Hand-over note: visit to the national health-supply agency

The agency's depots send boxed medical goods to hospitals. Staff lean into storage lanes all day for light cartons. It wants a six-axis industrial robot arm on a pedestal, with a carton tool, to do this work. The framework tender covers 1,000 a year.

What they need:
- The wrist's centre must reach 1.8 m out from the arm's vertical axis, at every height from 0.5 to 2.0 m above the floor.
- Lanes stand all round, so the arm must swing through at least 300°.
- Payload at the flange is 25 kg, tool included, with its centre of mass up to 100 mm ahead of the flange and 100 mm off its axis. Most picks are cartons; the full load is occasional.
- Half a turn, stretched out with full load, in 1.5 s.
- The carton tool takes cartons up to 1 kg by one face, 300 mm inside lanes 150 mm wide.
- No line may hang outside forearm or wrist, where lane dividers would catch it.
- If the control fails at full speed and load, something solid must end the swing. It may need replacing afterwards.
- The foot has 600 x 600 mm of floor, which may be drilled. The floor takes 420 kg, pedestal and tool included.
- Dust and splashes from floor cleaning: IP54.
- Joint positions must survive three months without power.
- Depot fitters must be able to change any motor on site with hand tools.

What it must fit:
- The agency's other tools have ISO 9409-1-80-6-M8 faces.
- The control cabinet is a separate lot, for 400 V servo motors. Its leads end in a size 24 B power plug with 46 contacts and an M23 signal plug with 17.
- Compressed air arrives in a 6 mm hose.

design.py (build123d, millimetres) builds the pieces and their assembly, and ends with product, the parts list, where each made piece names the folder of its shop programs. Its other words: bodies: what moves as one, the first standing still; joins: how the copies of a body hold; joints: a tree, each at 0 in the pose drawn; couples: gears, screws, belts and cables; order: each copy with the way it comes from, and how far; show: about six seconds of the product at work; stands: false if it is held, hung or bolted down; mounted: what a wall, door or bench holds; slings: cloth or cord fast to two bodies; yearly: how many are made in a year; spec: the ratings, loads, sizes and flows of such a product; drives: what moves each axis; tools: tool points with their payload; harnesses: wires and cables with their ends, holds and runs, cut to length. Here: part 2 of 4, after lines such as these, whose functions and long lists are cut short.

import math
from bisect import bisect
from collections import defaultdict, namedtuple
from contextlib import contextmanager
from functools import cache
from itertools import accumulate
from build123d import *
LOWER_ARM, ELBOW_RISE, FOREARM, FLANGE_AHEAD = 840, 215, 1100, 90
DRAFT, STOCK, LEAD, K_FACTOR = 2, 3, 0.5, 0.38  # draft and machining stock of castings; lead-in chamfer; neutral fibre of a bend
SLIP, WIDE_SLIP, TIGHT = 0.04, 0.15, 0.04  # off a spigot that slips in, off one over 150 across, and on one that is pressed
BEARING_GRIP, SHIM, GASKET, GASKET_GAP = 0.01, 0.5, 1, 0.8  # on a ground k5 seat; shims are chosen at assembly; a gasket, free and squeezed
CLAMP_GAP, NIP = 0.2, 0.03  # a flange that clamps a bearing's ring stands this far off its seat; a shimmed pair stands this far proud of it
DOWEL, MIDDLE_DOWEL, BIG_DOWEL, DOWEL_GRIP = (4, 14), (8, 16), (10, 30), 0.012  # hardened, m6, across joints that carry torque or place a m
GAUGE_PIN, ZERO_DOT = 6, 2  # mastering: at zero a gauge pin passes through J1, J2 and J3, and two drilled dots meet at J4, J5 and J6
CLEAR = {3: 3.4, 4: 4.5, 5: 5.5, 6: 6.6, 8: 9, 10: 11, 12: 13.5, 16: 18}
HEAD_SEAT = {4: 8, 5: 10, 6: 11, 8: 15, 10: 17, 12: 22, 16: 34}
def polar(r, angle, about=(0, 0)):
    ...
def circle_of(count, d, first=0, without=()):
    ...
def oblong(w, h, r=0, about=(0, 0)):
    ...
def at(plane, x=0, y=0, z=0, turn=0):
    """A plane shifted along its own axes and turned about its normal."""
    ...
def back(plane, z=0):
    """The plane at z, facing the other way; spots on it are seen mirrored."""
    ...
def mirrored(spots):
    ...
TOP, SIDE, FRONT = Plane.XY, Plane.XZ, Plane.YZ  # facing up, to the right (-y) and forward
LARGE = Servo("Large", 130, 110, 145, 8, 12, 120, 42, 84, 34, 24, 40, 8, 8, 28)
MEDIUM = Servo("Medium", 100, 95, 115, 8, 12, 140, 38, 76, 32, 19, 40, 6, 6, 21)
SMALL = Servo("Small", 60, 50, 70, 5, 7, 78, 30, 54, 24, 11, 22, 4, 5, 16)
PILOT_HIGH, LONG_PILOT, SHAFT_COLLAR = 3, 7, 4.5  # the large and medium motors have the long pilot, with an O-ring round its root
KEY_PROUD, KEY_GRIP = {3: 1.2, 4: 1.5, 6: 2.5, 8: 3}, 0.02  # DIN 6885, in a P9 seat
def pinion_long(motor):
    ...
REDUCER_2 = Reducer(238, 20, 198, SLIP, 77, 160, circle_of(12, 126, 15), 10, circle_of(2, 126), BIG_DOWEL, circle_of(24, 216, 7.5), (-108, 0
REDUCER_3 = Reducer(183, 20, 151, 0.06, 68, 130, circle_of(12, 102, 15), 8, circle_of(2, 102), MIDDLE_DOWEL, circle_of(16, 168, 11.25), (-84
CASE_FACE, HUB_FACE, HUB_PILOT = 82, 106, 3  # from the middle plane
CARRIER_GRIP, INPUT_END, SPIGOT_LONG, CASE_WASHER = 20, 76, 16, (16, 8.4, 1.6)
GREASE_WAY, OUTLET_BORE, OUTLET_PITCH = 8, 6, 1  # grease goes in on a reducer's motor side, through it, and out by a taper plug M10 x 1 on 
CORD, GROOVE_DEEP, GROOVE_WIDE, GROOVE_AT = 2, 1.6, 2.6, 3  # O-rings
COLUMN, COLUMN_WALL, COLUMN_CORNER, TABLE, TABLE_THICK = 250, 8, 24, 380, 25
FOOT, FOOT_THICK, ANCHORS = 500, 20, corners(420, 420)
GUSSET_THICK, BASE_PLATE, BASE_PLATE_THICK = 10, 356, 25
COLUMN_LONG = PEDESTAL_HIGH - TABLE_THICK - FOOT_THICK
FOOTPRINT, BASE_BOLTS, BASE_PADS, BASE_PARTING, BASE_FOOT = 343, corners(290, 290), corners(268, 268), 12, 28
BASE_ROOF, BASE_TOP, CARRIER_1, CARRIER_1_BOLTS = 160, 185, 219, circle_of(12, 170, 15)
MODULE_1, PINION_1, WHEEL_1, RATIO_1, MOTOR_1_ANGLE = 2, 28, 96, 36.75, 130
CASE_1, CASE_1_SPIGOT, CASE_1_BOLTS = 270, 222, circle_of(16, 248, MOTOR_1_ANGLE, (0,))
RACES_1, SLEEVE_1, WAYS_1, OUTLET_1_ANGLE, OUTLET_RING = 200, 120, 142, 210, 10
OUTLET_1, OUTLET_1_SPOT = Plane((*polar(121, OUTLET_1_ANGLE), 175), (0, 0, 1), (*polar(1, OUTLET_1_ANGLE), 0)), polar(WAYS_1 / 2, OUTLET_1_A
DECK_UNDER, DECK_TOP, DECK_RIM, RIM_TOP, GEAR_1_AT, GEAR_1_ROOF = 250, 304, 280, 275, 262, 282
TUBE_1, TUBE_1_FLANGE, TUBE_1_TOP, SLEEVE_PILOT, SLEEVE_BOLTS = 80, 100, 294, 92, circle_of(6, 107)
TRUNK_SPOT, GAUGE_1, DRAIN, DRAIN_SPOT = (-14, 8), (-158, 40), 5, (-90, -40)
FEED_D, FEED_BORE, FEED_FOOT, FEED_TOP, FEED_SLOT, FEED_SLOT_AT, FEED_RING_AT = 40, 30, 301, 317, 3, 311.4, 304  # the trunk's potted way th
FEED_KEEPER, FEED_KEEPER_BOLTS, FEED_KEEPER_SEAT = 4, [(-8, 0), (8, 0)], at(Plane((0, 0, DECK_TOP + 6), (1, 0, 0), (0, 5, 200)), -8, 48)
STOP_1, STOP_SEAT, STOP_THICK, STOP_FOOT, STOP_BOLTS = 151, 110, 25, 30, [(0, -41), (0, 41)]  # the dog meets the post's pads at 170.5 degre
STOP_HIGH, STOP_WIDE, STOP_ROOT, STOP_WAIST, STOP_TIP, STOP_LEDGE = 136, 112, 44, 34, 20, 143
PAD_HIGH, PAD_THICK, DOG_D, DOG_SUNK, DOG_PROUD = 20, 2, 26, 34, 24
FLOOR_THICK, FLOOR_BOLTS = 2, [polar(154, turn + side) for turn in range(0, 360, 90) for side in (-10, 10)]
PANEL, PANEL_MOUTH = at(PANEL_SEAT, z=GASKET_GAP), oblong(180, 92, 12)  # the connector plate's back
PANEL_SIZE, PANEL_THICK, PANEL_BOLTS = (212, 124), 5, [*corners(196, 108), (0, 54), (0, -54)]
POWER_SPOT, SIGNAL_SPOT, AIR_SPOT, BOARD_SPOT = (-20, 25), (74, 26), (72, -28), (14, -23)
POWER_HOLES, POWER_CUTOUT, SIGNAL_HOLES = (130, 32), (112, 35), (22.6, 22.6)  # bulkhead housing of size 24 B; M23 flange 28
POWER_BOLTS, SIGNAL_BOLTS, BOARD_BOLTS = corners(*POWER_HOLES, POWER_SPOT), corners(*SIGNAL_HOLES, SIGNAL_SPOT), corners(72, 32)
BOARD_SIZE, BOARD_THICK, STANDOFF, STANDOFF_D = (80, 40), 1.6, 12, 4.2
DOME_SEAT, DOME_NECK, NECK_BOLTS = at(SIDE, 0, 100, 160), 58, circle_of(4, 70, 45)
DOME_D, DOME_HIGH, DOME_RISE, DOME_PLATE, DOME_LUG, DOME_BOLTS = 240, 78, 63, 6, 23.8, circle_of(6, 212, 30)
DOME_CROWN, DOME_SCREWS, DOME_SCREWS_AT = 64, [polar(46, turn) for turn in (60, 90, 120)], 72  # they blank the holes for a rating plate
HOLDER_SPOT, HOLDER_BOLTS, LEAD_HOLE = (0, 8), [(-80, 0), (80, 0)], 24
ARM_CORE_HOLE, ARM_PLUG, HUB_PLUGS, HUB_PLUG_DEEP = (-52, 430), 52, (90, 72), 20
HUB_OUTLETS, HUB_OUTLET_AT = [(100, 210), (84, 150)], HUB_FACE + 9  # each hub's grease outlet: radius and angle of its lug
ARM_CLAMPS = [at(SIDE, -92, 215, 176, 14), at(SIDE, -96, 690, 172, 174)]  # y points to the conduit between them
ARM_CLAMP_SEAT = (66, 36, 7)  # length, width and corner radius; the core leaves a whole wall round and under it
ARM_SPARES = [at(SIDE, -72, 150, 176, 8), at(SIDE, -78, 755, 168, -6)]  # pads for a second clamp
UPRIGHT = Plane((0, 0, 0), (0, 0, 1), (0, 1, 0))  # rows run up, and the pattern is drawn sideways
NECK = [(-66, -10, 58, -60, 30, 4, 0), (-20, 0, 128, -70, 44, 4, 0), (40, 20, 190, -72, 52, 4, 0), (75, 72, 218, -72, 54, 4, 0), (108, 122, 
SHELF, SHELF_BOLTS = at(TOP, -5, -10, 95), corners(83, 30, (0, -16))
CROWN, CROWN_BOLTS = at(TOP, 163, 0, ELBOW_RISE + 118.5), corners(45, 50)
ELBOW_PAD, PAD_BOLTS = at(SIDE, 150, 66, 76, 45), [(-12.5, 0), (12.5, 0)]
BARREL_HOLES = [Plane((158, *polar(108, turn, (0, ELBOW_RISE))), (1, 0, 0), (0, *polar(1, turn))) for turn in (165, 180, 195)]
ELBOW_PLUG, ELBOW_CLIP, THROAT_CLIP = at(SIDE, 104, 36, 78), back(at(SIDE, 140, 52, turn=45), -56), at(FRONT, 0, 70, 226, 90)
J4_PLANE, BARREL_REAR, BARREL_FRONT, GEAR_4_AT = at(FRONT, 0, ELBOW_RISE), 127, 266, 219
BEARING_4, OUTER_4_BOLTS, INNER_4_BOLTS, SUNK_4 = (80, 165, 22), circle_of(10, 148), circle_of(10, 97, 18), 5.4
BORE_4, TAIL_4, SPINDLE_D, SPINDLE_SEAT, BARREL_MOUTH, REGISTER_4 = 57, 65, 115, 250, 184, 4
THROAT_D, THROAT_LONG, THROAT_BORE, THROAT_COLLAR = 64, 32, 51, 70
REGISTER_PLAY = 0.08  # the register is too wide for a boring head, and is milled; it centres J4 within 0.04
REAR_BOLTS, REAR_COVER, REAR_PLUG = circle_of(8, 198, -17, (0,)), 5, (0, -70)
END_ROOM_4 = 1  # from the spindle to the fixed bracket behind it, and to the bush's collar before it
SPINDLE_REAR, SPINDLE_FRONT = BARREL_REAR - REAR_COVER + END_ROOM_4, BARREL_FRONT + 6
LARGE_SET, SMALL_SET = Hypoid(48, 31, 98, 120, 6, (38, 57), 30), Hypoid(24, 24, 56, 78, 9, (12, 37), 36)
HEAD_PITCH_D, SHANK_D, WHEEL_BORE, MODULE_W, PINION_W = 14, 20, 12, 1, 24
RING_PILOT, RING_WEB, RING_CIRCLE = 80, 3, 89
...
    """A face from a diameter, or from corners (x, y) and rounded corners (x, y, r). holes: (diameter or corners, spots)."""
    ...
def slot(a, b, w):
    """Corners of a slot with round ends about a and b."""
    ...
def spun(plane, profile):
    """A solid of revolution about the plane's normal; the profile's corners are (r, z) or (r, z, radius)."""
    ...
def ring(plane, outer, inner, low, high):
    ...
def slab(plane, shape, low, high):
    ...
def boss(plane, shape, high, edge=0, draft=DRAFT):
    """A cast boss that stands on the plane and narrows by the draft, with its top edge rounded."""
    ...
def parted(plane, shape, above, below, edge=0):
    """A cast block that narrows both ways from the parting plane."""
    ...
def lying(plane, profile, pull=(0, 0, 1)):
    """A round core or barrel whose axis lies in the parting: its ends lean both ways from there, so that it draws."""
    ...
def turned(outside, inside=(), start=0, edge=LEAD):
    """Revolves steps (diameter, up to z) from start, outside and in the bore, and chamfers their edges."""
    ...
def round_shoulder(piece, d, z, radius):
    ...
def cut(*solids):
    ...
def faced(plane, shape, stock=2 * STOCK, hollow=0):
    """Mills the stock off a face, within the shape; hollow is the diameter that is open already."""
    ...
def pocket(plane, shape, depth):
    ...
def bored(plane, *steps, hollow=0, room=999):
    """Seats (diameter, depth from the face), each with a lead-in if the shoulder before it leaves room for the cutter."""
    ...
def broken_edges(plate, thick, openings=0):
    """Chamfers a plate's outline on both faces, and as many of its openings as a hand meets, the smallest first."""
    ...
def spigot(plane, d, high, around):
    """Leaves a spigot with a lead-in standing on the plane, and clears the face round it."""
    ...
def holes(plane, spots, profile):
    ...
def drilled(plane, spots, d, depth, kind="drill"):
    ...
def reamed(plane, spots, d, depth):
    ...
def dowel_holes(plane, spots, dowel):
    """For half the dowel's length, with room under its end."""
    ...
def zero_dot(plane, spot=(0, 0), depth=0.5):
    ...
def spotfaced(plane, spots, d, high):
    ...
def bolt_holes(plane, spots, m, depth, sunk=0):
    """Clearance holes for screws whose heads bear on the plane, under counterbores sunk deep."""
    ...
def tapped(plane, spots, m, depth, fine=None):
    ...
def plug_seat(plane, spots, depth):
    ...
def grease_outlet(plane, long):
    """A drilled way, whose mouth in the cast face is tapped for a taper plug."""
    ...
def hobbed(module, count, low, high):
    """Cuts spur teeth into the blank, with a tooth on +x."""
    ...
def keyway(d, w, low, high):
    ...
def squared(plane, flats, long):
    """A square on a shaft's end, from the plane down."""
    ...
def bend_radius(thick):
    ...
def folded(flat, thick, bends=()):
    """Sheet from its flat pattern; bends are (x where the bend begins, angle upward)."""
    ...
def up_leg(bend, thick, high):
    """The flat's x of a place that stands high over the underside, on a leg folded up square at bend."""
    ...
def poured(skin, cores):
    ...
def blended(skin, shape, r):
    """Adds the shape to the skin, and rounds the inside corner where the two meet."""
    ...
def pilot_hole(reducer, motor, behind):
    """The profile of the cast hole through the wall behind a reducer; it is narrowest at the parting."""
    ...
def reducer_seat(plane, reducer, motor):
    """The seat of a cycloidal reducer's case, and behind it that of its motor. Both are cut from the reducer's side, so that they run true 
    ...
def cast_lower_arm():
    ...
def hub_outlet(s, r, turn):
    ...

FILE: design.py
def make_lower_arm():
    """Too long for the mill and its boring heads, it has each hub's pilot and dowel holes cut in one clamping and jig-ground"""
    with BuildPart() as arm:
        poured(*cast_lower_arm())
        for s, reducer, plug, outlet in zip((0, LOWER_ARM), (REDUCER_2, REDUCER_3), HUB_PLUGS, HUB_OUTLETS):
            rim = back(at(SIDE, 0, s), HUB_FACE - HUB_PILOT)
            faced(rim, reducer.carrier + 24, 7, plug - 14)
            bored(rim, (reducer.carrier, HUB_PILOT), (plug, HUB_PILOT + HUB_PLUG_DEEP), hollow=plug - 14)
            tapped(at(rim, z=-HUB_PILOT), reducer.bolts, reducer.screw, 18)
            for spot in reducer.dowels:
                bored(at(rim, *spot, -HUB_PILOT), (reducer.dowel[0], reducer.dowel[1] / 2 + 1))
            grease_outlet(hub_outlet(s, *outlet), outlet[0] - plug / 2 + 1)
            reamed(at(rim, z=-HUB_PILOT - 4), mirrored([reducer.gauge]), GAUGE_PIN, 6)
        hole = back(at(SIDE, *ARM_CORE_HOLE), HUB_FACE + 4)
        faced(hole, 80, 11)
        bored(hole, (ARM_PLUG, 8), hollow=42)
        for seat in ARM_CLAMPS:
            faced(seat, oblong(*ARM_CLAMP_SEAT), 20)
            tapped(seat, WIDE_CLAMP_BOLTS, 6, 13)
        for seat in ARM_SPARES:
            tapped(seat, [(-10, 0)], 6, 10)
    return arm.part


@cache
def cast_elbow():
    pad = at(DRIVE_4, z=SEAT_4[1])
    with BuildPart() as skin:
        add(body(NECK, at=UPRIGHT).cut(spun(back(SIDE), [(0, 1), (93, 1), (112, 70), (0, 70)])))
        add(spun(SIDE, [(0, -STOCK), (95.8, -STOCK), (96, 0), (93, CASE_FACE + STOCK, 2), (0, CASE_FACE + STOCK)]), clean=False)
        add(lying(J4_PLANE, [(107, BARREL_REAR - 2), (109, 197, 40), (87, BARREL_FRONT + REGISTER_4 + 2)], SIDE.z_dir), clean=False)
        add(parted(at(SIDE, SHELF.origin.X, 79), oblong(116, 40, 6), 62, 2.5, 2), clean=False)
        blended(skin, parted(at(SIDE, CROWN.origin.X, CROWN.origin.Z - 12), oblong(66, 31, 6), 38, 38, 3), 8)
        blended(skin, boss(at(ELBOW_PAD, z=-50), oblong(56, 30, 14), 52, 2), 8)
        blended(skin, boss(at(ELBOW_PLUG, z=-50), 28, 52, 2), 2)
        blended(skin, boss(at(ELBOW_CLIP, z=-50), oblong(62, 32, 10), 52, 2), 8)
        add(parted(at(SIDE, THROAT_CLIP.origin.X - 26, THROAT_CLIP.origin.Z), oblong(58, 62, 6), 16, 16, 3), clean=False)
        add(boss(at(pad, z=-36), oblong(CASE_4_LONG + 5, CASE_4_WIDE + 5, 14, CASE_4_SPOT), 36 + STOCK), clean=False)
        cut(spun(SIDE, [*pilot_hole(REDUCER_3, MEDIUM, 6), (69, REDUCER_3.wall, 8), (73, 100), (0, 100)]))
    barrel = lying(J4_PLANE, [(88, 90), (88, 145), (96, 152), (96, 196, 20), (76, 238), (55, 240), (55, 305)], SIDE.z_dir)
    hollow = slab(SIDE, [(104, 22, 8), (124, 10, 8), (222, 122, 10), (222, 160), (146, 160), (146, 112, 20), (94, 60, 8)], -32, 52)
    walls = slab(pad, oblong(CASE_4_LONG + 20, CASE_4_WIDE + 18, 14, CASE_4_SPOT), -18, 60), slab(CROWN, oblong(80, 76, 10), -22, 0)
    return skin.part, [barrel.fuse(hollow).cut(*(wall & slab(J4_PLANE, 400, BARREL_REAR + 5, 300) for wall in walls))]


def make_elbow():
    with BuildPart() as elbow:
        poured(*cast_elbow())
        reducer_seat(SIDE, REDUCER_3, MEDIUM)
        front, rear = at(J4_PLANE, z=BARREL_FRONT), back(J4_PLANE, BARREL_REAR)
        nose = at(front, z=REGISTER_4)
        faced(nose, 184, 7, 104)
        bored(nose, (BEARING_4[1] + REGISTER_PLAY, REGISTER_4), (SPINDLE_D + 20, REGISTER_4 + 16), (SPINDLE_D + 6, REGISTER_4 + 30), hollow=104)
        tapped(front, OUTER_4_BOLTS, 5, 15)
        faced(rear, 218, 12, 170)
        bored(rear, (BARREL_MOUTH, PILOT_HIGH + GROOVE_DEEP), hollow=170)
        tapped(rear, mirrored(REAR_BOLTS), 5, 10)
        pad = at(DRIVE_4, z=SEAT_4[1])
        faced(pad, oblong(CASE_4_LONG + 5, CASE_4_WIDE + 7, 12, CASE_4_SPOT), 26)
        bored(pad, (CARTRIDGE_NOSE + 7, CARTRIDGE_FLANGE - NIP), (CARTRIDGE_NOSE, 32))
        tapped(pad, CASE_4_BOLTS, 5, 12)
        dowel_holes(pad, CASE_4_DOWELS, DOWEL)
        for seat, room, spots, m in ((SHELF, oblong(130, 120, 12), SHELF_BOLTS, 8), (CROWN, oblong(80, 90, 12), CROWN_BOLTS, 8),
                                     (ELBOW_PAD, oblong(58, 32, 12), PAD_BOLTS, 8), *((clip, oblong(66, 36, 7), CLAMP_BOLTS, 6) for clip in (ELBOW_CLIP, THROAT_CLIP))):
            faced(seat, room, 14 if seat is THROAT_CLIP else 6)
            tapped(seat, spots, m, 13 if seat is SHELF else 14)
        plug_seat(ELBOW_PLUG, [(0, 0)], 31)
        for seat in BARREL_HOLES:
            tapped(seat, [(0, 0)], 6, 6)
    return elbow.part


@cache
def cast_forearm():
    r = TUBE_D / 2
    with BuildPart() as skin:
        add(body(BOX, at=ALONG) & parted(TOP, BOX_PLAN, 80, 80))
        add(lying(FRONT, [(r, FOREARM_ROOT - 6), (r, 730)]), clean=False)
        add(body(COLLAR) & parted(TOP, oblong(26, 200, 0, (FOREARM_END - 7, -70)), 80, 80), clean=False)
    bore = lying(FRONT, [(27, 230), (27, FOREARM_ROOT + 20), (r - TUBE_WALL, FOREARM_ROOT + 24), (r - TUBE_WALL, WAY_START - 8), (CONDUIT_WAY / 2, WAY_START), (CONDUIT_WAY / 2, 985)])
    section = [(-100, 44, 4), (-81, 63, 6), (-44, 63, 6), (-34, 51, 4)]
    room = slab(FRONT, section + mirrored(section)[::-1], 722, FOREARM_END + 12)
    window = slab(WINDOW, WINDOW_MOUTH, -12, 12)
    prints = [parted(TOP, oblong(40, 90, 6, (FOREARM_END + 24, -68)), 66, 66), parted(TOP, oblong(184, 34, 6, (WINDOW.origin.X, -122)), 46, 46)]
    return skin.part, [bore.fuse(room, window, *prints).cut(slab(FOREARM_CLIP, oblong(90, 22), -25, 0))]


def make_forearm():
    with BuildPart() as forearm:
        poured(*cast_forearm())
        faced(back(FRONT, FOREARM_ROOT - 4), 124, 6, 50)
        spigot(back(FRONT, FOREARM_ROOT), BEARING_4[0] - SLIP, 4, 126)
        bored(back(FRONT, FOREARM_ROOT - 4), (THROAT_D, THROAT_LONG - 2), hollow=50)
        tapped(back(FRONT, FOREARM_ROOT), INNER_4_BOLTS, 5, 14)
        end = at(FRONT, z=FOREARM_END)
        faced(end, oblong(130, 160, 12, (-68, 0)), 8)
        tapped(end, INNER_BOLTS, 6, 15)
        reamed(end, WRIST_DOWELS, 5, 10)
        bolt_holes(end, OUTER_BOLTS, 6, FOREARM_END - COLLAR_BACK)
        pocket(at(end, round(sum(x for x, _ in MOTOR_SPOTS)) / 2), oblong(SMALL.size + 6, 2 * SMALL.size + 5, 6.5), SMALL.flange + 7)
        faced(WINDOW, oblong(2 * (COLLAR_BACK - WINDOW.origin.X), 170, 12), 21)
        tapped(WINDOW, WINDOW_BOLTS, 5, 11.5)
        tapped(FOREARM_CLIP, CLAMP_BOLTS, 6, 12)
        drilled(at(TOP, z=BOX_HALF + 1), [BOX_DIMPLE], 10, 2.5)
    return forearm.part


@cache
def cast_beam():
    with BuildPart() as skin:
        add(body(BEAM_NECK, at=ALONG) & parted(at(SIDE, z=BEAM_PARTING), oblong(2 * (SEAT_W[1] + 4.5), 200), 60, 90))
        blended(skin, spun(SIDE, [(0, BEAM_INNER - 2), (BEAM_D / 2 - 1, BEAM_INNER - 2, 6), (BEAM_D / 2 + 1, BEAM_PARTING), (BEAM_D / 2, BEAM_OUTER + 2), (0, BEAM_OUTER + 2)]), 4)
        cut(spun(SIDE, [(0, 40), (58, 40), (56, BEAM_PARTING), (69, BEAM_PARTING + 1), (71, 130), (0, 130)]))
    return skin.part, []


def make_beam():
    with BuildPart() as beam:
        poured(*cast_beam())
        outer, inner, root = at(SIDE, z=BEAM_OUTER), back(SIDE, BEAM_INNER), at(WRIST_PLANE, z=SEAT_W[1])
        floor = BEARING_5_AT + BEARING_5[2] - CLAMP_GAP
        faced(outer, BEAM_D + 3, 12, 136)
        bored(outer, (GEAR_ROOM, BEAM_OUTER - floor), (BEARING_5[1], BEAM_OUTER - BEARING_5_AT), (NECK_5 + 6, BEAM_OUTER - BEAM_INNER), hollow=108)
        tapped(outer, COVER_5_BOLTS, 4, 9.5)
        tapped(at(SIDE, z=floor), CLAMP_5_BOLTS, 4, 10)
        faced(inner, BEAM_D + 6, 16, 110)
        bored(inner, (NECK_5 + 10, 4), hollow=118)
        zero_dot(inner, (0, -NECK_5 / 2 - 8))
        faced(root, oblong(130, 160, 12, (-70, 0)), 8)
        for spot in PINION_SPOTS:
            bored(at(root, *spot), (PAIR_W[1], SEAT_W[1] - SEAT_W[0] + SHIM - NIP), (NEEDLE[1], SEAT_W[1] - NEEDLE_AT), (SHANK_D + 2, 60))
        tapped(root, OUTER_BOLTS, 6, 13)
        tapped(root, CASE_W_BOLTS, 5, 10.5)
        reamed(root, WRIST_DOWELS, 5, 9)
        bolt_holes(back(root, -10), INNER_BOLTS, 6, 10, 24)
    return beam.part


@cache
def cast_wrist_housing():
    with BuildPart() as skin:
        add(lying(FRONT, [(RING_6 / 2, HOUSING_REAR + 1, 16), (RING_6 / 2, HOUSING_FACE + 2)]))
        add(lying(SIDE, [(54, 29, 6), (NECK_5 / 2 + 2, 52, 20), (NECK_5 / 2 + 2, BEARING_5_AT + 2)]))
    return skin.part, [lying(FRONT, [(42, 37), (42, 105)]).fuse(lying(SIDE, [(41, 38), (41, 105)]))]


def make_wrist_housing():
    with BuildPart() as housing:
        poured(*cast_wrist_housing())
        top, shoulder = BEARING_5_AT - CLAMP_GAP, BEAM_INNER - 1
        neck, front = at(SIDE, z=top), at(FRONT, z=HOUSING_FACE)
        faced(neck, 130, hollow=78)
        spigot(at(SIDE, z=shoulder), BEARING_5[0] + TIGHT, top - shoulder, 160)
        bored(neck, (MITRE_ROOM, top - MITRE_FLOOR))
        tapped(neck, HUB_BOLTS, 4, 9)
        dowel_holes(neck, HUB_DOWELS, DOWEL)
        zero_dot(at(TOP, 0, 3 - shoulder, NECK_5 / 2 + 2), depth=1)
        faced(front, 130, hollow=80)
        bored(front, (BEARING_6[1], HOUSING_FACE - BEARING_6_AT), (MITRE_ROOM, 35), (REAR_SEAL_6, 41), (TAIL_6 + 2, HOUSING_FACE - HOUSING_REAR - 2.5), (GLAND_D, 54))
        tapped(front, RETAINER_BOLTS, 4, 11)
    return housing.part


@cache
def cast_side_cover():
    foot = at(TOP, z=-2)
    with BuildPart() as skin:
        add(boss(foot, WINDOW_RIM, 9, 2))
        blended(skin, body(COVER_CROWN, side=1, start=(14, "dome"), end=(14, "dome")), 8)
        add(boss(at(TOP, z=14), oblong(150, 26, 12), 4.5, 1, 20))
    return skin.part, [boss(foot, oblong(170, 66, 20), 13, 4, 20).fuse(boss(back(foot), oblong(170, 66, 20), 14))]


def make_side_cover():
    with BuildPart() as cover:
        poured(*cast_side_cover())
        faced(back(TOP), oblong(230, 140, 12), 3)
        bolt_holes(at(TOP, z=5), WINDOW_BOLTS, 5, 5, 10)
    return cover.part


@cache
def cast_hood():
    foot = at(TOP, z=-2)
    with BuildPart() as skin:
        add(boss(foot, oblong(HOOD_WIDE, HOOD_WIDE, 16, MOTOR_4), HOOD_HIGH + 2, 4, HOOD_DRAFT))
        blended(skin, boss(foot, oblong(40, 66, 10, (-11, 0)), 9, 2), 4)
    room = oblong(73, 73, 12, MOTOR_4)
    return skin.part, [boss(foot, room, HOOD_HIGH - HOOD_WALL + 2, 3).fuse(boss(back(foot), room, 50))]


def make_hood():
    with BuildPart() as hood:
        poured(*cast_hood())
        faced(back(TOP), oblong(120, 100, 12, (22, 0)), 3)
        bolt_holes(at(TOP, z=5), HOOD_BOLTS, 5, 5, 3)
        pocket(at(TOP, *MOTOR_4, HOOD_HIGH + 1), HOOD_HOLE, HOOD_WALL + 3)
        tapped(HOOD_MOUNT, [(0, 0)], 4, HOOD_WALL + 2)
    return hood.part


@cache
def cast_dome():
    r = DOME_D / 2
    with BuildPart() as skin:
        revolve(Plane.XZ * sketch([(0, -2), (r, -2), (r - 2, 42, 34), (42, DOME_HIGH, 110), (0, DOME_HIGH)]), Axis.Z)
        add(boss(at(TOP, z=DOME_HIGH - 3), DOME_CROWN, 4, 1, 20))
    room = spun(TOP, [(0, -22), (r - 6, -22), (r - 5, -2), (r - 7, 39, 29), (41, DOME_HIGH - 5, 105), (0, DOME_HIGH - 5)])
    lugs = [slab(at(TOP, *spot, turn=math.degrees(math.atan2(*spot[::-1]))), oblong(30, 14, 7, (8, 0)), -2, 70) for spot in DOME_BOLTS]
    return skin.part, [room.cut(*lugs, *(slab(at(TOP, *spot), 12, DOME_SCREWS_AT - 8, DOME_HIGH) for spot in DOME_SCREWS))]


def make_dome():
    with BuildPart() as dome:
        poured(*cast_dome())
        faced(back(TOP), DOME_D + 10, 3, 180)
        bolt_holes(at(TOP, z=DOME_LUG), DOME_BOLTS, 5, DOME_LUG, 26)
        spotfaced(at(TOP, z=DOME_SCREWS_AT), DOME_SCREWS, HEAD_SEAT[4], 5)
        tapped(at(TOP, z=DOME_SCREWS_AT), DOME_SCREWS, 4, 10)
    return dome.part


# ---------------------------------------------------------------- pedestal
def make_column():
    with BuildPart() as column:
        extrude(sketch(oblong(COLUMN, COLUMN, COLUMN_CORNER), [(oblong(COLUMN - 2 * COLUMN_WALL, COLUMN - 2 * COLUMN_WALL, COLUMN_CORNER - COLUMN_WALL), [(0, 0)])]), COLUMN_LONG)
    return column.part


def make_pedestal_foot():
    with BuildPart() as foot:
        folded(sketch(oblong(FOOT, FOOT, 30), [(22, ANCHORS), (200, [(0, 0)])]), FOOT_THICK)
        broken_edges(foot, FOOT_THICK, len(ANCHORS))
    return foot.part


def make_gusset():
    with BuildPart() as gusset:
        folded(sketch([(14, 0), (110, 0), (110, 20, 6), (20, 160, 6), (0, 160), (0, 14)]), GUSSET_THICK)
    return gusset.part

def make_pedestal_top():
    with BuildPart() as top:
        folded(sketch(oblong(TABLE, TABLE, 20), [(200, [(0, 0)])]), TABLE_THICK)
        tapped(at(TOP, z=TABLE_THICK), BASE_BOLTS, 16, TABLE_THICK + 4)
        broken_edges(top, TABLE_THICK, len(BASE_BOLTS))
    return top.part


def make_base_plate():
    with BuildPart() as plate:
        folded(sketch(oblong(BASE_PLATE, BASE_PLATE, 20), [(20, BASE_BOLTS)]), BASE_PLATE_THICK)
        broken_edges(plate, BASE_PLATE_THICK)
    return plate.part


# ---------------------------------------------------------------- sheet metal
def make_connector_plate():
    with BuildPart() as plate:
        folded(sketch(oblong(*PANEL_SIZE, 8), [(CLEAR[5], PANEL_BOLTS), (oblong(*POWER_CUTOUT, 3), [POWER_SPOT]), (21, [SIGNAL_SPOT]), (14.5, [AIR_SPOT])]), PANEL_THICK)
        tapped(at(TOP, z=PANEL_THICK), POWER_BOLTS, 4, PANEL_THICK + 2)
        tapped(at(TOP, z=PANEL_THICK), SIGNAL_BOLTS, 3, PANEL_THICK + 2)
        tapped(at(TOP, *BASE_BRACKET_SPOT, PANEL_THICK, -90), DECK_BOLTS, 5, PANEL_THICK + 2)
        reamed(at(TOP, *BOARD_SPOT, PANEL_THICK), BOARD_BOLTS, STANDOFF_D, PANEL_THICK + 2)
    return plate.part


def make_base_floor():
    with BuildPart() as floor:
        folded(sketch([(*polar(167, turn + side), 8) for turn in range(0, 360, 90) for side in (-14.5, 14.5)], [(CLEAR[5], FLOOR_BOLTS)]), FLOOR_THICK)
        tapped(at(TOP, z=FLOOR_THICK), [DRAIN_SPOT], DRAIN, FLOOR_THICK + 2)
    return floor.part


def make_shim(outer, pilot, screws_and_dowels):
    with BuildPart() as shim:
        folded(sketch(outer, [(pilot + 0.2, [(0, 0)]), (CLEAR[4], screws_and_dowels)]), SHIM)
    return shim.part


def make_ring_shim():
    return make_shim(NECK_5 - 1, RING_PILOT, RING_BOLTS + RING_DOWELS)


def make_mitre_shim():
    return make_shim(78, TAIL_6, MITRE_BOLTS + MITRE_DOWELS)


def make_gasket(rim, *openings, thick=GASKET):
    with BuildPart() as gasket:
        extrude(sketch(rim, openings), thick)
        feature("gasket", rim=rim, openings=openings, thick=thick)
    return gasket.part


def make_feed_keeper():
    """Its edge lies in the feed-through's slot, which can then neither lift, sink nor turn."""
    with BuildPart() as keeper:
        folded(sketch(oblong(30, 30, 4, (0, -7.8)), [(CLEAR[5], FEED_KEEPER_BOLTS)]), FEED_KEEPER)
    return keeper.part


def make_panel_gasket():
    return make_gasket(oblong(*PANEL_SIZE, 8), (PANEL_MOUTH, [(0, 0)]), (CLEAR[5], PANEL_BOLTS))


def make_dome_gasket():
    return make_gasket(DOME_D, (DOME_D - 40, [(0, 0)]), (CLEAR[5], DOME_BOLTS))


def make_window_gasket():
    return make_gasket(WINDOW_RIM, (WINDOW_MOUTH, [(0, 0)]), (CLEAR[5], WINDOW_BOLTS))


def make_wrist_gasket():
    return make_gasket(BEAM_D, (GEAR_ROOM, [(0, 0)]), (CLEAR[4], COVER_5_BOLTS))


def make_dome_plate():
    with BuildPart() as plate:
        folded(sketch(DOME_D, [(CLEAR[6], [(x, y - DOME_RISE) for x, y in NECK_BOLTS]), (LEAD_HOLE, [(0, -DOME_RISE)])]), DOME_PLATE)
        tapped(at(TOP, z=DOME_PLATE), DOME_BOLTS, 5, DOME_PLATE + 2)
        tapped(at(TOP, *HOLDER_SPOT, DOME_PLATE), HOLDER_BOLTS, 4, DOME_PLATE + 2)
    return plate.part


def angle_bracket(bracket, foot, leg, screws=DECK_BOLTS, m=6):
    """An angle whose foot is screwed down and whose leg carries a clamp. foot: corners in the flat; leg: corners as (height, y)."""
    thick, bend = bracket.thick, bracket.bend + bracket.thick - bend_radius(bracket.thick)
    folded(sketch([*foot, *((up_leg(bend, thick, h), *rest) for h, *rest in leg)], [(CLEAR[m], screws)]), thick, [(bend, 90)])
    drilled(bracket.seat, CLAMP_BOLTS, CLINCH_HOLE, thick + 0.5)


def make_shoulder_bracket():
    with BuildPart() as bracket:
        angle_bracket(SHOULDER_BRACKET, [(85, 130, 6), (-11, 56, 8), (-11, -76, 4), (1, -76, 4), (1, -40, 10), (11, -24, 10), (11, 16, 12), (85, 65, 6)], [(30, 65, 10), (86, 128, 20), (86, 184, 14), (20, 184, 10), (20, 130, 3)],
                      [*DECK_BOLTS, *(polar(side, TIE_ANGLE + 90, TIE_SPOT) for side in (-8, 8))])
    return bracket.part


def make_cable_guard():
    with BuildPart() as guard:
        angle_bracket(CABLE_GUARD, [(-12, 36, 5), (-12, -36, 5)], [(132, -36, 12), (156, 36, 12)])
        drilled(GUARD_EARTH, [(0, 0)], CLINCH_HOLE, CABLE_GUARD.thick + 0.5)
    return guard.part


def make_base_bracket():
    with BuildPart() as bracket:
        angle_bracket(BASE_BRACKET, [(-10, 27, 5), (-10, -27, 5)], [(144, -27, 8), (144, 27, 8)], m=5)
    return bracket.part


def make_valve_bracket():
    """A channel on the elbow's shelf: its tall rear wall carries the vacuum valve, and its front lip stiffens it."""
    thick, rear = VALVE_BRACKET, VALVE_WALL
    floor = up_leg(rear, thick, 2 * thick)
    front = floor + VALVE_FLOOR
    ties = [(floor + VALVE_FLOOR / 2 + (k - len(PLUG_PAIRS) / 2) * PAIR_PITCH, 24) for k in range(len(PLUG_PAIRS) + 1)]
    with BuildPart() as bracket:
        flat = sketch(oblong(front + 30, 84, 8, (front / 2 + 15, 0)), [(CLEAR[8], [(floor + VALVE_FLOOR / 2 + x, y) for x, y in SHELF_BOLTS]), (CLEAR[5], ties)])
        folded(flat, thick, [(rear, 90), (front, 90)])
        tapped(at(TOP, *VALVE_SPOT, thick), VALVE_BOLTS, 4, thick + 2)
    return bracket.part


def make_j4_keeper():
    with BuildPart() as keeper:
        folded(sketch(CASE_4, [(CLEAR[5], CASE_4_BOLTS), (CLEAR[4], CASE_4_DOWELS), (PAIR_4[1] - 7, [(0, 0)])]), KEEPER)
    return keeper.part


def make_wrist_keeper():
    with BuildPart() as keeper:
        flat = sketch(WRIST_SECTION, [(CLEAR[6], OUTER_BOLTS + INNER_BOLTS), (CLEAR[5], CASE_W_BOLTS + WRIST_DOWELS), (PAIR_W[1] - 7, PINION_SPOTS)])
        folded(flat, KEEPER)
    return keeper.part


# ---------------------------------------------------------------- gears and shafts
def make_centre_gear():
    """It and its pinion mesh at 13 m/s, so both are finish-hobbed in steel that is hardened and tempered already."""
    with BuildPart() as gear:
        turned([(MODULE_1 * (WHEEL_1 + 2), 16)], [(SLEEVE_PILOT, 8), (164, 16)])
        bolt_holes(at(TOP, z=8), SLEEVE_BOLTS, 6, 8)
        hobbed(MODULE_1, WHEEL_1, 0, 16)
    return gear.part


def keyed_gear(module, count, long, bore, key):
    turned([(module * (count + 2), long)], [(bore, long)])
    keyway(bore, key, 0, long)
    hobbed(module, count, 0, long)


def make_j1_pinion():
    with BuildPart() as pinion:
        keyed_gear(MODULE_1, PINION_1, pinion_long(LARGE), LARGE.shaft_d, LARGE.key)
    return pinion.part


def make_wrist_pinion():
    with BuildPart() as pinion:
        keyed_gear(MODULE_W, PINION_W, pinion_long(SMALL), SMALL.shaft_d, SMALL.key)
    return pinion.part


def make_wheel(count):
    with BuildPart() as wheel:
        turned([(SHANK_D, WHEEL_HUB), (MODULE_W * (count + 2), WHEEL_LONG)], [(WHEEL_BORE, WHEEL_LONG)])
        round_shoulder(wheel, SHANK_D, WHEEL_HUB, 0.5)
        keyway(WHEEL_BORE, 3, 0, WHEEL_LONG)
        hobbed(MODULE_W, count, WHEEL_HUB, WHEEL_LONG)
    return wheel.part


def make_spur_wheel():
    return make_wheel(LARGE_SET.wheel)


def make_j6_spur_wheel():
    return make_wheel(SMALL_SET.wheel)


def key_seat(d, z):
    return Plane((d / 2, 0, z), (0, 0, 1), (1, 0, 0))


def make_j6_shaft():
    """Mitre and ring gear are pressed on ground squares, without play; the nut clamps them and the bearings against the head."""
    (big, start, head), (small, seat, end) = SHAFT_SQUARES
    with BuildPart() as shaft:
        turned([(SHAFT_HEAD, head), (SHAFT_BEARING[0] + BEARING_GRIP, end), (SHAFT_THREAD, SHAFT_NUT + 7)], start=start)
        squared(back(TOP, start), big + SQUARE_GRIP, head - start + LEAD)
        squared(at(TOP, z=end), small + SQUARE_GRIP, end - seat)
    return shaft.part


def make_shaft_spacer():
    """Ground to the measured width of its hub's land within 0.003, so that the matched bearings keep the preload that they are sold with."""
    low, high = SHAFT_LAND
    with BuildPart() as spacer:
        turned([(27, high)], [(SHAFT_BEARING[0] + 0.2, high)], low)
    return spacer.part


# ---------------------------------------------------------------- turned and milled pieces
def make_cable_tube():
    with BuildPart() as tube:
        turned([(TUBE_1_FLANGE + TIGHT, BASE_TOP), (TUBE_1, TUBE_1_TOP)], [(TUBE_1 - 8, TUBE_1_TOP)], BASE_TOP - 5, 1)
    return tube.part


def make_feed_through():
    """The trunk is potted in it on the harness bench. It stands proud of the deck, so that water runs off."""
    with BuildPart() as bush:
        turned([(FEED_D - WIDE_SLIP, FEED_TOP)], [(FEED_BORE, FEED_TOP)], FEED_FOOT)
        ring_groove(FEED_D, FEED_RING_AT)
        pocket(back(at(SIDE, 0, FEED_SLOT_AT), -FEED_D / 2), oblong(30, FEED_KEEPER + 0.4, 2), FEED_SLOT)
    return bush.part


def make_stop_post():
    half = [(STOP_WIDE / 2, 0), (STOP_WIDE / 2, STOP_FOOT), (STOP_ROOT / 2, STOP_FOOT, 5), (STOP_ROOT / 2, STOP_FOOT + 20), (STOP_WAIST / 2, STOP_HIGH - 45),
            (STOP_TIP / 2, STOP_HIGH - PAD_HIGH - 1), (STOP_TIP / 2, STOP_HIGH)]
    with BuildPart() as post:
        folded(sketch(half + [(-x, *rest) for x, *rest in half[::-1]]), STOP_THICK)
        sole = at(SIDE, 0, STOP_THICK / 2)
        bolt_holes(back(sole, -STOP_FOOT), [spot[::-1] for spot in STOP_BOLTS], 16, STOP_FOOT)
        dowel_holes(sole, [(0, 0)], BIG_DOWEL)
    return post.part


def make_stop_dog():
    with BuildPart() as dog:
        turned([(DOG_D - SLIP, DOG_PROUD)], start=-DOG_SUNK)
        bolt_holes(at(TOP, z=DOG_PROUD), [(0, 0)], 8, DOG_SUNK + DOG_PROUD)
    return dog.part


def make_dome_neck():
    with BuildPart() as neck:
        turned([(90, DOME_NECK)], [(50, DOME_NECK)])
        bolt_holes(at(TOP, z=DOME_NECK), NECK_BOLTS, 6, DOME_NECK)
    return neck.part


def make_j4_spindle():
    with BuildPart() as spindle:
        turned([(TAIL_4, GEAR_4_AT - 5), (RING_PILOT - SLIP, GEAR_4_AT + SHIM), (SPINDLE_D, BARREL_FRONT), (BEARING_4[0] - SLIP, SPINDLE_FRONT)], [(BORE_4, SPINDLE_FRONT)], SPINDLE_REAR)
        bolt_holes(back(TOP, SPINDLE_SEAT), INNER_4_BOLTS, 5, BARREL_FRONT - SPINDLE_SEAT, SPINDLE_SEAT - GEAR_4_AT)
        tapped(back(TOP, GEAR_4_AT + SHIM), RING_BOLTS, 4, 8)
        reamed(back(TOP, GEAR_4_AT + SHIM), RING_DOWELS, DOWEL[0], 10)
        zero_dot(back(TOP, SPINDLE_REAR), (-(TAIL_4 + BORE_4) / 4, 0))
    return spindle.part


def make_elbow_cover():
    with BuildPart() as cover:
        turned([(BARREL_MOUTH - WIDE_SLIP, 0), (212, REAR_COVER)], [(TAIL_4 + 15, 3), (TAIL_4 + 2, REAR_COVER)], -PILOT_HIGH)
        bolt_holes(at(TOP, z=REAR_COVER), mirrored(REAR_BOLTS), 5, REAR_COVER)
        tapped(at(TOP, 0, J4_BRACKET_AT, REAR_COVER, -90), DECK_BOLTS, 6, REAR_COVER + 5)
        tapped(at(TOP, z=REAR_COVER), [REAR_PLUG], 10, REAR_COVER + 6)
        zero_dot(at(TOP, z=REAR_COVER), (-TAIL_4 / 2 - 3.5, 0))
    return cover.part


def make_j4_bracket():
    with BuildPart() as bracket:
        angle_bracket(J4_BRACKET, [(-10, 32, 5), (-10, -32, 5)], [(60, -32, 5), (60, 32, 5)])
    return bracket.part


def outside(plane, shape, thick):
    """A plate milled out of a block, with its upper face on the plane."""
    extrude(plane * sketch(shape), thick, dir=-plane.z_dir)
    feature("face", plane=plane, shape=400, low=0, high=1, hollow=0)
    feature("contour", plane=plane, shape=shape, low=-thick - 0.5)
    feature("face", plane=back(plane, -thick), shape=400, low=0, high=8, hollow=0)


def make_j4_cartridge():
    with BuildPart() as cartridge:
        turned([(CARTRIDGE_NOSE - SLIP, SEAT_4[1] - CARTRIDGE_FLANGE), (CARTRIDGE_NOSE + 6, SEAT_4[1])], [(PAIR_4[1] - 7, SEAT_4[0] - SHIM), (PAIR_4[1], SEAT_4[1])], SEAT_4[0] - 3.5)
    return cartridge.part


def make_throat_bush():
    """Pressed into the forearm's root, it lines the whole J4 bore, so that leads and hose meet only smooth plastic. Its collar is caught between forearm and spindle."""
    root = FOREARM_ROOT - 4
    with BuildPart() as bush:
        turned([(BORE_4 - 0.5, SPINDLE_FRONT + END_ROOM_4), (THROAT_COLLAR, root), (THROAT_D + 2 * TIGHT, root + THROAT_LONG)], [(THROAT_BORE, root + THROAT_LONG)], SPINDLE_REAR + 2 * END_ROOM_4, 1)
    return bush.part


def make_j5_clamp_ring():
    with BuildPart() as clamp_ring:
        turned([(GEAR_ROOM - 1, CLAMP_5)], [(BEARING_5[1] - 4, CLAMP_5)], edge=0.3)
        bolt_holes(at(TOP, z=CLAMP_5), CLAMP_5_BOLTS, 4, CLAMP_5)
    return clamp_ring.part


def make_j5_seal_ring():
    """The hard, ground track of the J5 lip seal; the hub clamps the bearing's inner ring against it."""
    with BuildPart() as track:
        turned([(NECK_5, BEARING_5_AT)], [(BEARING_5[0], BEARING_5_AT)], BEAM_INNER - 1, 0.3)
    return track.part


def spur_room(gears, pinion_spot, motor_spot):
    """In a gear case that lies on z = 0: the wheel's room below, and the motor's seat above."""
    pocket(back(at(TOP, *pinion_spot)), MODULE_W * (gears.wheel + 5), CASE_THICK - 7)
    seat = at(TOP, *motor_spot, CASE_THICK)
    bored(seat, (SMALL.pilot, PILOT_HIGH + GROOVE_DEEP))
    pocket(seat, MODULE_W * (PINION_W + 6), CASE_THICK + 0.5)
    tapped(seat, circle_of(4, SMALL.circle, 45), SMALL.screw, 10.5)


def make_j4_gear_case():
    with BuildPart() as case:
        outside(at(TOP, z=CASE_THICK), CASE_4, CASE_THICK)
        spur_room(LARGE_SET, (0, 0), MOTOR_4)
        bolt_holes(at(TOP, z=CASE_THICK - 6), CASE_4_BOLTS, 5, CASE_THICK - 6, 6)
        tapped(at(TOP, z=CASE_THICK), HOOD_BOLTS, 5, 9)
        dowel_holes(back(TOP), CASE_4_DOWELS, DOWEL)
    return case.part


def make_wrist_gear_case():
    top = at(TOP, z=CASE_THICK)
    with BuildPart() as case:
        outside(top, WRIST_SECTION, CASE_THICK)
        for drive in zip(WRIST_SETS, PINION_SPOTS, MOTOR_SPOTS):
            spur_room(*drive)
        bolt_holes(top, OUTER_BOLTS + INNER_BOLTS, 6, CASE_THICK)
        bolt_holes(at(top, z=-6), CASE_W_BOLTS, 5, CASE_THICK - 6, 6)
        reamed(top, WRIST_DOWELS, 5, CASE_THICK + 2)
    return case.part


def make_j5_hub():
    with BuildPart() as hub:
        turned([(52, BEARING_5_AT - 5), (MITRE_ROOM - SLIP, BEARING_5_AT), (BEARING_5[0] + BEARING_GRIP, BEARING_5_AT + BEARING_5[2]), (NECK_5, GEAR_5_AT - SHIM), (RING_PILOT - SLIP, GEAR_5_AT + RING_WEB)],
               [(SHAFT_BEARING[1], SHAFT_LAND[0]), (LAND_BORE, SHAFT_LAND[1]), (SHAFT_BEARING[1], GEAR_5_AT + RING_WEB)], SHAFT_BEARINGS_AT[0])
        bolt_holes(at(TOP, z=HUB_SEAT), HUB_BOLTS, 4, HUB_SEAT - BEARING_5_AT, GEAR_5_AT - SHIM - HUB_SEAT)
        face = at(TOP, z=GEAR_5_AT - SHIM)
        tapped(face, RING_BOLTS, 4, 8)
        reamed(face, RING_DOWELS, DOWEL[0], 10)
        reamed(face, HUB_DOWELS, DOWEL[0], 12)
    return hub.part


def make_wrist_cover():
    r = BEAM_D / 2
    profile = [(0, -2.5), (GEAR_ROOM / 2 - 0.6, -2.5), (GEAR_ROOM / 2 - 0.1, -2), (GEAR_ROOM / 2 - 0.1, 0), (r, 0), (r, 2), (r - 1, 3), (r - 10, 3), (44, COVER_5_HIGH), (0, COVER_5_HIGH)]
    with BuildPart() as cover:
        revolve(Plane.XZ * sketch(profile), Axis.Z)
        feature("turn", profile=profile)
        bolt_holes(at(TOP, z=3), COVER_5_BOLTS, 4, 3)
        tapped(at(TOP, z=COVER_5_HIGH), COVER_5_PLUGS, 10, COVER_5_HIGH + 6)
    return cover.part


def make_tool_flange():
    face, seat = at(TOP, z=FLANGE_AHEAD), BEARING_6_AT + BEARING_6[2]
    with BuildPart() as flange:
        turned([(TAIL_6, BEARING_6_AT + CLAMP_GAP), (BEARING_6[0] + BEARING_GRIP, seat), (82, seat + 2), (TRACK_6, RETAINER_FACE + 1), (FLANGE_D, FLANGE_AHEAD)], [(BORE_6, FLANGE_AHEAD)], 22)
        bolt_holes(at(face, z=-5), MITRE_BOLTS, 4, FLANGE_AHEAD - 5 - BEARING_6_AT, 5)
        tapped(face, TOOL_BOLTS, 8, 12.5)
        dowel_holes(face, TOOL_DOWEL, MIDDLE_DOWEL)
        dowel_holes(back(TOP, BEARING_6_AT + CLAMP_GAP), mirrored(MITRE_DOWELS), DOWEL)
        zero_dot(back(at(SIDE, 0, RETAINER_FACE + 3.5), -FLANGE_D / 2))
    return flange.part


def make_j6_retainer():
    with BuildPart() as retainer:
        turned([(BEARING_6[1] - SLIP, HOUSING_FACE + CLAMP_GAP), (RING_6, RETAINER_FACE)], [(TRACK_6 + 2, RETAINER_FACE - 6), (TRACK_6 + 10, RETAINER_FACE)], BEARING_6_AT + BEARING_6[2])
        bolt_holes(at(TOP, z=RETAINER_FACE), RETAINER_BOLTS, 4, RETAINER_FACE - HOUSING_FACE)
        zero_dot(at(TOP, z=RETAINER_FACE), (0, FLANGE_D / 2 + 3.5))
    return retainer.part


# ---------------------------------------------------------------- tool
def make_tool_plate():
    """Its wide chamfer clears the beam at both ends of J5."""
    r, pilot, top = FLANGE_D / 2, (BORE_6 - SLIP) / 2, TOOL_PLATE
    profile = [(19, -4), (pilot - LEAD, -4), (pilot, LEAD - 4), (pilot, 0), (r - LEAD, 0), (r, LEAD), (r, top - 4), (r - 4, top), (19, top), (18, top - 1), (18, -3)]
    with BuildPart() as plate:
        revolve(Plane.XZ * sketch(profile), Axis.Z)
        feature("turn", profile=profile)
        bolt_holes(at(TOP, z=TOOL_GRIP), TOOL_BOLTS, 8, TOOL_GRIP, TOOL_PLATE - TOOL_GRIP)
        bolt_holes(back(TOP, 6.3), TOOL_ARM_BOLTS, 6, TOOL_PLATE - 6.3, 6.3 + 4)
        reamed(at(TOP, z=top), TOOL_ARM_DOWELS, DOWEL[0], TOOL_PLATE + 2)
        reamed(back(TOP), TOOL_DOWEL, 8, TOOL_PLATE + 2)
    return plate.part


def make_tool_arm():
    with BuildPart() as arm:
        folded(sketch(TOOL_ARM, [(slot(a, b, 16), [(0, 0)]) for a, b in TOOL_SLOTS]), TOOL_WIDE)
        broken_edges(arm, TOOL_WIDE, len(TOOL_SLOTS))
        sole = at(SIDE, 0, TOOL_WIDE / 2, -TOOL_PLATE)
        tapped(sole, TOOL_ARM_BOLTS, 6, 14)
        dowel_holes(sole, TOOL_ARM_DOWELS, DOWEL)
        tapped(back(at(SIDE, TOOL_HEAD.origin.X, TOOL_WIDE / 2), -TOOL_HEAD.origin.Z), HEAD_BOLTS, 6, 14)
    return arm.part


def make_tool_head():
    """A manifold: the hose's fitting on its back, a plugged passage along it, and two cups on its face."""
    top = at(TOP, z=HEAD_THICK)
    with BuildPart() as head:
        outside(top, oblong(92, 30, 6, (20, 0)), HEAD_THICK)
        bolt_holes(at(top, z=-7), HEAD_BOLTS, 6, HEAD_THICK - 7, 7)
        tapped(top, CUP_SPOTS, 6, 9)
        drilled(HEAD_PLUG, [(0, 0)], 4, 40)
        for port, deep in ((HEAD_PLUG, 7.5), (HEAD_PORT, 9)):
            tapped(port, [(0, 0)], 6, deep)
    return head.part


def make_encoder_board():
    with BuildPart() as board:
        extrude(sketch(oblong(*BOARD_SIZE), [(3.2, BOARD_BOLTS)]), BOARD_THICK)
    return board.part


# ---------------------------------------------------------------- bought units
def hexagon(flats):
    return circle_of(6, flats / math.cos(math.radians(30)))


def key_on(d, w, low, high):
    return slab(TOP, oblong(2 * KEY_PROUD[w], w - SLIP, 0, (d / 2, 0)), low, high)


def servo_section(motor):
    """The square of the stator, with its corners cut for the screws."""
    half, cut_at = motor.size / 2, (motor.circle - HEAD_SEAT[motor.screw] - 1) / math.sqrt(2) - motor.size / 2
    return [polar(math.hypot(half, cut_at), 90 * k + side * math.degrees(math.atan2(cut_at, half))) for k in range(4) for side in (-1, 1)]


def servo_sockets(motor):
    """The mouths of the power socket and of the encoder's, which both face +x; a small motor has both on the end of its cap."""
    rear = motor.stator + motor.brake
    if motor is SMALL:
        return [back(at(TOP, 0, y), -rear - motor.cap - 4) for y in (11, -11)]
    return [at(FRONT, 0, motor.brake / 2 - rear, motor.size / 2 + 4), at(FRONT, 0, -rear - motor.cap / 2, motor.cap_d / 2 + 4)]


def socket(mouth, d):
    add(ring(mouth, d, 0, -12, 0))
    cut(ring(mouth, d - 4, 0, -3, 0))


def make_stator(motor):
    with BuildPart() as stator:
        extrude(sketch(oblong(motor.size, motor.size, 6), [(CLEAR[motor.screw], circle_of(4, motor.circle, 45))]), -motor.flange)
        extrude(sketch(servo_section(motor)), -motor.stator)
        r, high = (motor.pilot - SLIP) / 2, PILOT_HIGH if motor is SMALL else LONG_PILOT
        add(spun(TOP, [(0, 0), (r, 0), (r, high - LEAD), (r - LEAD, high), (0, high)]))
        cut(ring(TOP, motor.pilot - 14, 0, PILOT_HIGH, LONG_PILOT))
        cut(ring(TOP, 0.56 * motor.size + 1, 0, 8 - motor.stator, -14), ring(TOP, motor.shaft_d + 4.06, 0, -motor.stator, PILOT_HIGH))
    return stator.part


def make_rotor(motor):
    with BuildPart() as rotor:
        turned([(8, -motor.stator - motor.brake + 2), (motor.shaft_d + 4, 8.1 - motor.stator), (0.56 * motor.size, -14.1), (motor.shaft_d + 4, SHAFT_COLLAR), (motor.shaft_d - SLIP, motor.shaft)],
               start=-motor.stator - motor.brake - 10)
        add(key_on(motor.shaft_d, motor.key, SHAFT_COLLAR + 2, motor.shaft - 2))
        tapped(at(TOP, z=motor.shaft), [(0, 0)], motor.end, 2.4 * motor.end)
    return rotor.part


def make_brake(motor):
    with BuildPart() as brake:
        extrude(at(TOP, z=-motor.stator) * sketch(servo_section(motor), [(motor.shaft_d + 4.2, [(0, 0)])]), -motor.brake)
        chamfer(brake.faces().sort_by(Axis.Z)[0].outer_wire().edges(), 2)
        if motor is not SMALL:
            socket(servo_sockets(motor)[0], motor.socket)
    return brake.part


def make_encoder(motor):
    rear = back(TOP, -motor.stator - motor.brake)
    with BuildPart() as encoder:
        add(boss(rear, motor.cap_d, motor.cap, 4))
        cut(ring(rear, 8.2, 0, 0, 11))
        for mouth in servo_sockets(motor)[motor is not SMALL:]:
            socket(mouth, SMALL.socket)
    return encoder.part


def ring_groove(d, z):
    cut(ring(TOP, d + 1, d - 2 * GROOVE_DEEP, z - GROOVE_WIDE / 2, z + GROOVE_WIDE / 2))
    feature("groove", d=d - 2 * GROOVE_DEEP, low=z - GROOVE_WIDE / 2, high=z + GROOVE_WIDE / 2)


def make_o_ring(mean):
    with BuildPart() as seal:
        Torus(mean / 2, CORD / 2)
    return seal.part


def make_reducer_case(reducer):
    """z = 0 is the back of its flange; the two main bearings are the rib inside."""
    rear, bore = HUB_FACE - CASE_FACE - reducer.length, reducer.carrier + 0.06
    with BuildPart() as case:
        turned([(reducer.spigot - 2, -SPIGOT_LONG), (reducer.spigot - reducer.play, 0), (reducer.flange_d, reducer.flange)], [(bore, rear + 14), (bore - 10, 0), (bore, reducer.flange)], rear)
        ring_groove(reducer.spigot, -GROOVE_AT)
        holes(TOP, reducer.case_bolts, [(0, 0), (4, 0), (4, reducer.flange - 1), (0, reducer.flange - 1)])
        dowel_holes(back(TOP), [reducer.case_dowel], MIDDLE_DOWEL)
        drilled(at(TOP, z=reducer.flange), [reducer.gauge], CLEAR[GAUGE_PIN], reducer.flange)
    return case.part


def make_reducer_carrier(reducer):
    front = HUB_FACE - CASE_FACE
    rear = front - reducer.length
    with BuildPart() as carrier:
        turned([(reducer.carrier - SLIP, rear + 13.95), (reducer.carrier - 10, 0.05), (reducer.carrier - SLIP, front)], [(reducer.input_d + 2, -27), (22.2, front - 6), (10, front)], rear)
        bolt_holes(back(TOP, front - CARRIER_GRIP), reducer.bolts, reducer.screw, CARRIER_GRIP, reducer.length - CARRIER_GRIP)
        dowel_holes(at(TOP, z=front), reducer.dowels, reducer.dowel)
        drilled(at(TOP, z=front), circle_of(3, reducer.ways, 90), GREASE_WAY, reducer.length)
    return carrier.part


def make_input_gear(reducer, motor):
    """z = 0 is the motor's face. Its teeth drive the crankshafts' gears in the carrier."""
    with BuildPart() as gear:
        turned([(reducer.input_d, 50), (21, INPUT_END)], [(motor.shaft_d, motor.shaft + 1), (CLEAR[motor.end], INPUT_END)], SHAFT_COLLAR)
        keyway(motor.shaft_d, motor.key, SHAFT_COLLAR, motor.shaft)
        hobbed(1, 19, INPUT_END - 18, INPUT_END)
    return gear.part


def make_j1_case():
    with BuildPart() as case:
        turned([(CASE_1 - 41, BASE_TOP + 14), (CASE_1, DECK_UNDER), (CASE_1_SPIGOT - WIDE_SLIP, DECK_UNDER + 7)], [(CARRIER_1 + 0.06, 205), (RACES_1 + 0.06, 238), (RACES_1 + 10.06, DECK_UNDER + 7)], BASE_TOP + 6)
        ring_groove(CASE_1_SPIGOT, DECK_UNDER + GROOVE_AT)
        bolt_holes(back(TOP, DECK_UNDER - CARRIER_GRIP), mirrored(CASE_1_BOLTS), 10, CARRIER_GRIP, 40)
    return case.part

def make_j1_carrier():
    """Grease passes it as it does the others, and gathers in a gallery under the lower main bearing; that drains into the base through an O-ring."""
    with BuildPart() as carrier:
        turned([(CARRIER_1 - WIDE_SLIP, 204.95), (RACES_1, 238.05), (RACES_1 + 10, DECK_UNDER + 6)], [(TUBE_1 + 0.2, 220), (SLEEVE_1 + 8.06, 232), (SLEEVE_1 + 0.06, DECK_UNDER + 6)], BASE_TOP)
        cut(ring(at(TOP, z=BASE_TOP + GROOVE_AT), TUBE_1 + 2 * GROOVE_DEEP, 0, -GROOVE_WIDE / 2, GROOVE_WIDE / 2))
        cut(ring(TOP, RACES_1 + 10, WAYS_1 - GREASE_WAY - 2, 196, 201))
        drilled(at(TOP, z=DECK_UNDER + 6), circle_of(3, WAYS_1, OUTLET_1_ANGLE + 60), GREASE_WAY, 57)
        drilled(back(TOP, BASE_TOP), mirrored([OUTLET_1_SPOT]), GREASE_WAY, 13)
        cut(ring(at(TOP, *OUTLET_1_SPOT, BASE_TOP), OUTLET_RING + 2 * CORD, 0, 0, GROOVE_DEEP))
        add([ring(at(TOP, *spot), 20, 0, 195, 202) for spot in CARRIER_1_BOLTS])
        tapped(back(TOP, BASE_TOP), CARRIER_1_BOLTS, 12, 22)
    return carrier.part


def make_j1_sleeve():
    with BuildPart() as sleeve:
        turned([(SLEEVE_1 + 8, 231.95), (SLEEVE_1, GEAR_1_AT), (SLEEVE_PILOT - SLIP, GEAR_1_AT + 6)], [(TUBE_1 + 4, GEAR_1_AT + 6)], 220.05)
        tapped(at(TOP, z=GEAR_1_AT), SLEEVE_BOLTS, 6, 10)
    return sleeve.part


def make_bearing_ring(size, outer, bolts=()):
    """A ring of a rolling bearing (bore, outside, width); the rolling row is a vee on the inner one."""
    bore, outside_d, wide = size
    r, vee = (bore + outside_d) / 4 + 0.03 * outer, min(wide / 4, (outside_d - bore) / 10)
    far, edge = (outside_d / 2, -0.3) if outer else (bore / 2, 0.3)
    with BuildPart() as bearing:
        revolve(Plane.XZ * sketch([(r, 0), (r, wide / 2 - vee), (r + vee, wide / 2), (r, wide / 2 + vee), (r, wide), (far + edge, wide), (far, wide - 0.3), (far, 0.3), (far + edge, 0)]), Axis.Z)
        if bolts:
            bolt_holes(at(TOP, z=wide - SUNK_4 * outer), bolts, 5, wide, SUNK_4 * outer)
    return bearing.part


def make_needle_bearing():
    """A drawn cup, which takes its size as it is pressed in; its needles run on the pinion's hardened shank."""
    return make_sleeve(NEEDLE[1] + TIGHT, NEEDLE[0] + 0.03, NEEDLE[2])


def make_lip_seal(shaft, seat, wide):
    r, R = shaft / 2, seat / 2
    with BuildPart() as seal:
        revolve(Plane.XZ * sketch([(r + 0.8, 0), (R, 0), (R, wide), (R - 1.2, wide), (R - 1.2, 1.2), (r + 2.2, 1.2), (r + 1.8, wide - 0.5), (r, wide - 0.5), (r, wide - 1.5)]), Axis.Z)
    return seal.part


# The hypoid sets are bought, lapped in pairs. Ring and pinion are drawn to their pitch surfaces, which meet; their teeth, which are
# not drawn, stand 1.25 over those surfaces and so engage 2.5 deep
def make_hypoid_pinion(gears, pair, seat):
    """z counts from the ring gear's axis. The nut clamps spur wheel, inner rings and depth shim against the shank."""
    nut = seat[1] + WHEEL_LONG
    with BuildPart() as pinion:
        turned([(HEAD_PITCH_D, gears.head[1]), (SHANK_D, seat[0] - SHIM), (pair[0], seat[1] - LEAD), (WHEEL_BORE - 0.01, nut - 2), (10, nut + 5)], start=gears.head[0])
        round_shoulder(pinion, HEAD_PITCH_D, gears.head[1], 2)
        pocket(key_seat(WHEEL_BORE, seat[1] + WHEEL_KEY), oblong(KEY_LONG, 3 - KEY_GRIP, (3 - KEY_GRIP) / 2), 3 - KEY_PROUD[3])
    return pinion.part


def make_large_ring_gear():
    with BuildPart() as gear:
        turned([(LARGE_SET.outer, LARGE_SET.pitch_high)], [(RING_PILOT, RING_WEB), (LARGE_SET.inner, LARGE_SET.pitch_high)])
        bolt_holes(at(TOP, z=RING_WEB), RING_BOLTS, 4, RING_WEB)
        reamed(at(TOP, z=RING_WEB), RING_DOWELS, DOWEL[0], RING_WEB)
    return gear.part


def make_small_ring_gear():
    hub, flats = SHAFT_NUT - GEAR_6_AT, SHAFT_SQUARES[1][0]
    with BuildPart() as gear:
        turned([(27, 1.5), (SMALL_SET.outer, SMALL_SET.pitch_high), (32, hub)])
        cut(ring(TOP, SMALL_SET.inner, 32, SMALL_SET.pitch_high - 2, hub), slab(TOP, oblong(flats, flats, 2), 0, hub))
    return gear.part


def mitre_teeth():
    """A mitre gear's rim, with the apex of its cones at the origin and a gap on +x."""
    r, m, small = MITRE_MODULE * MITRE_TEETH / 2, MITRE_MODULE, 0.83
    tip, root = ((r + h / math.sqrt(2), r - h / math.sqrt(2)) for h in (m, -2.5 * m))
    revolve(Plane.XZ * sketch([tip, root, (root[0], r + 6), (0, r + 6), (0, root[1] * small), *((p[0] * small, p[1] * small) for p in (root, tip))]), Axis.Z)
    gap = [Vector(r + h / math.sqrt(2), side * ((math.pi * m + MITRE_BACKLASH) / 4 + h * (0.45 if h > 0 else 0.32)), r - h / math.sqrt(2))
           for side, h in ((1, 1.2 * m), (1, 0), (1, -1.25 * m), (-1, -1.25 * m), (-1, 0), (-1, 1.2 * m))]
    gap = Solid.make_loft([Wire.make_polygon([p * f for p in gap]) for f in (small - 0.03, 1.03)], True)
    cut(*(Rot(0, 0, k * 360 / MITRE_TEETH) * gap for k in range(MITRE_TEETH)))


def make_driving_mitre():
    (flats, start, head), face = SHAFT_SQUARES[0], SHAFT_BEARINGS_AT[0] - SHIM
    with BuildPart() as gear:
        mitre_teeth()
        add([ring(TOP, 27, 0, head, face), ring(TOP, 40, 0, start, face - 1)])
        cut(ring(TOP, SHAFT_BEARING[0] + 2 * SLIP, 0, start, face), slab(TOP, oblong(flats, flats, 2), start, head))
    return gear.part


def make_driven_mitre():
    with BuildPart() as gear:
        mitre_teeth()
        add(ring(TOP, 78, 0, 45, MITRE_BACK))
        cut(ring(TOP, TAIL_6 + 0.01, 0, 30, 60))
        rear = at(TOP, z=MITRE_BACK, turn=-180 / MITRE_TEETH)
        tapped(rear, MITRE_BOLTS, 4, 8)
        dowel_holes(rear, MITRE_DOWELS, DOWEL)
    return gear.part
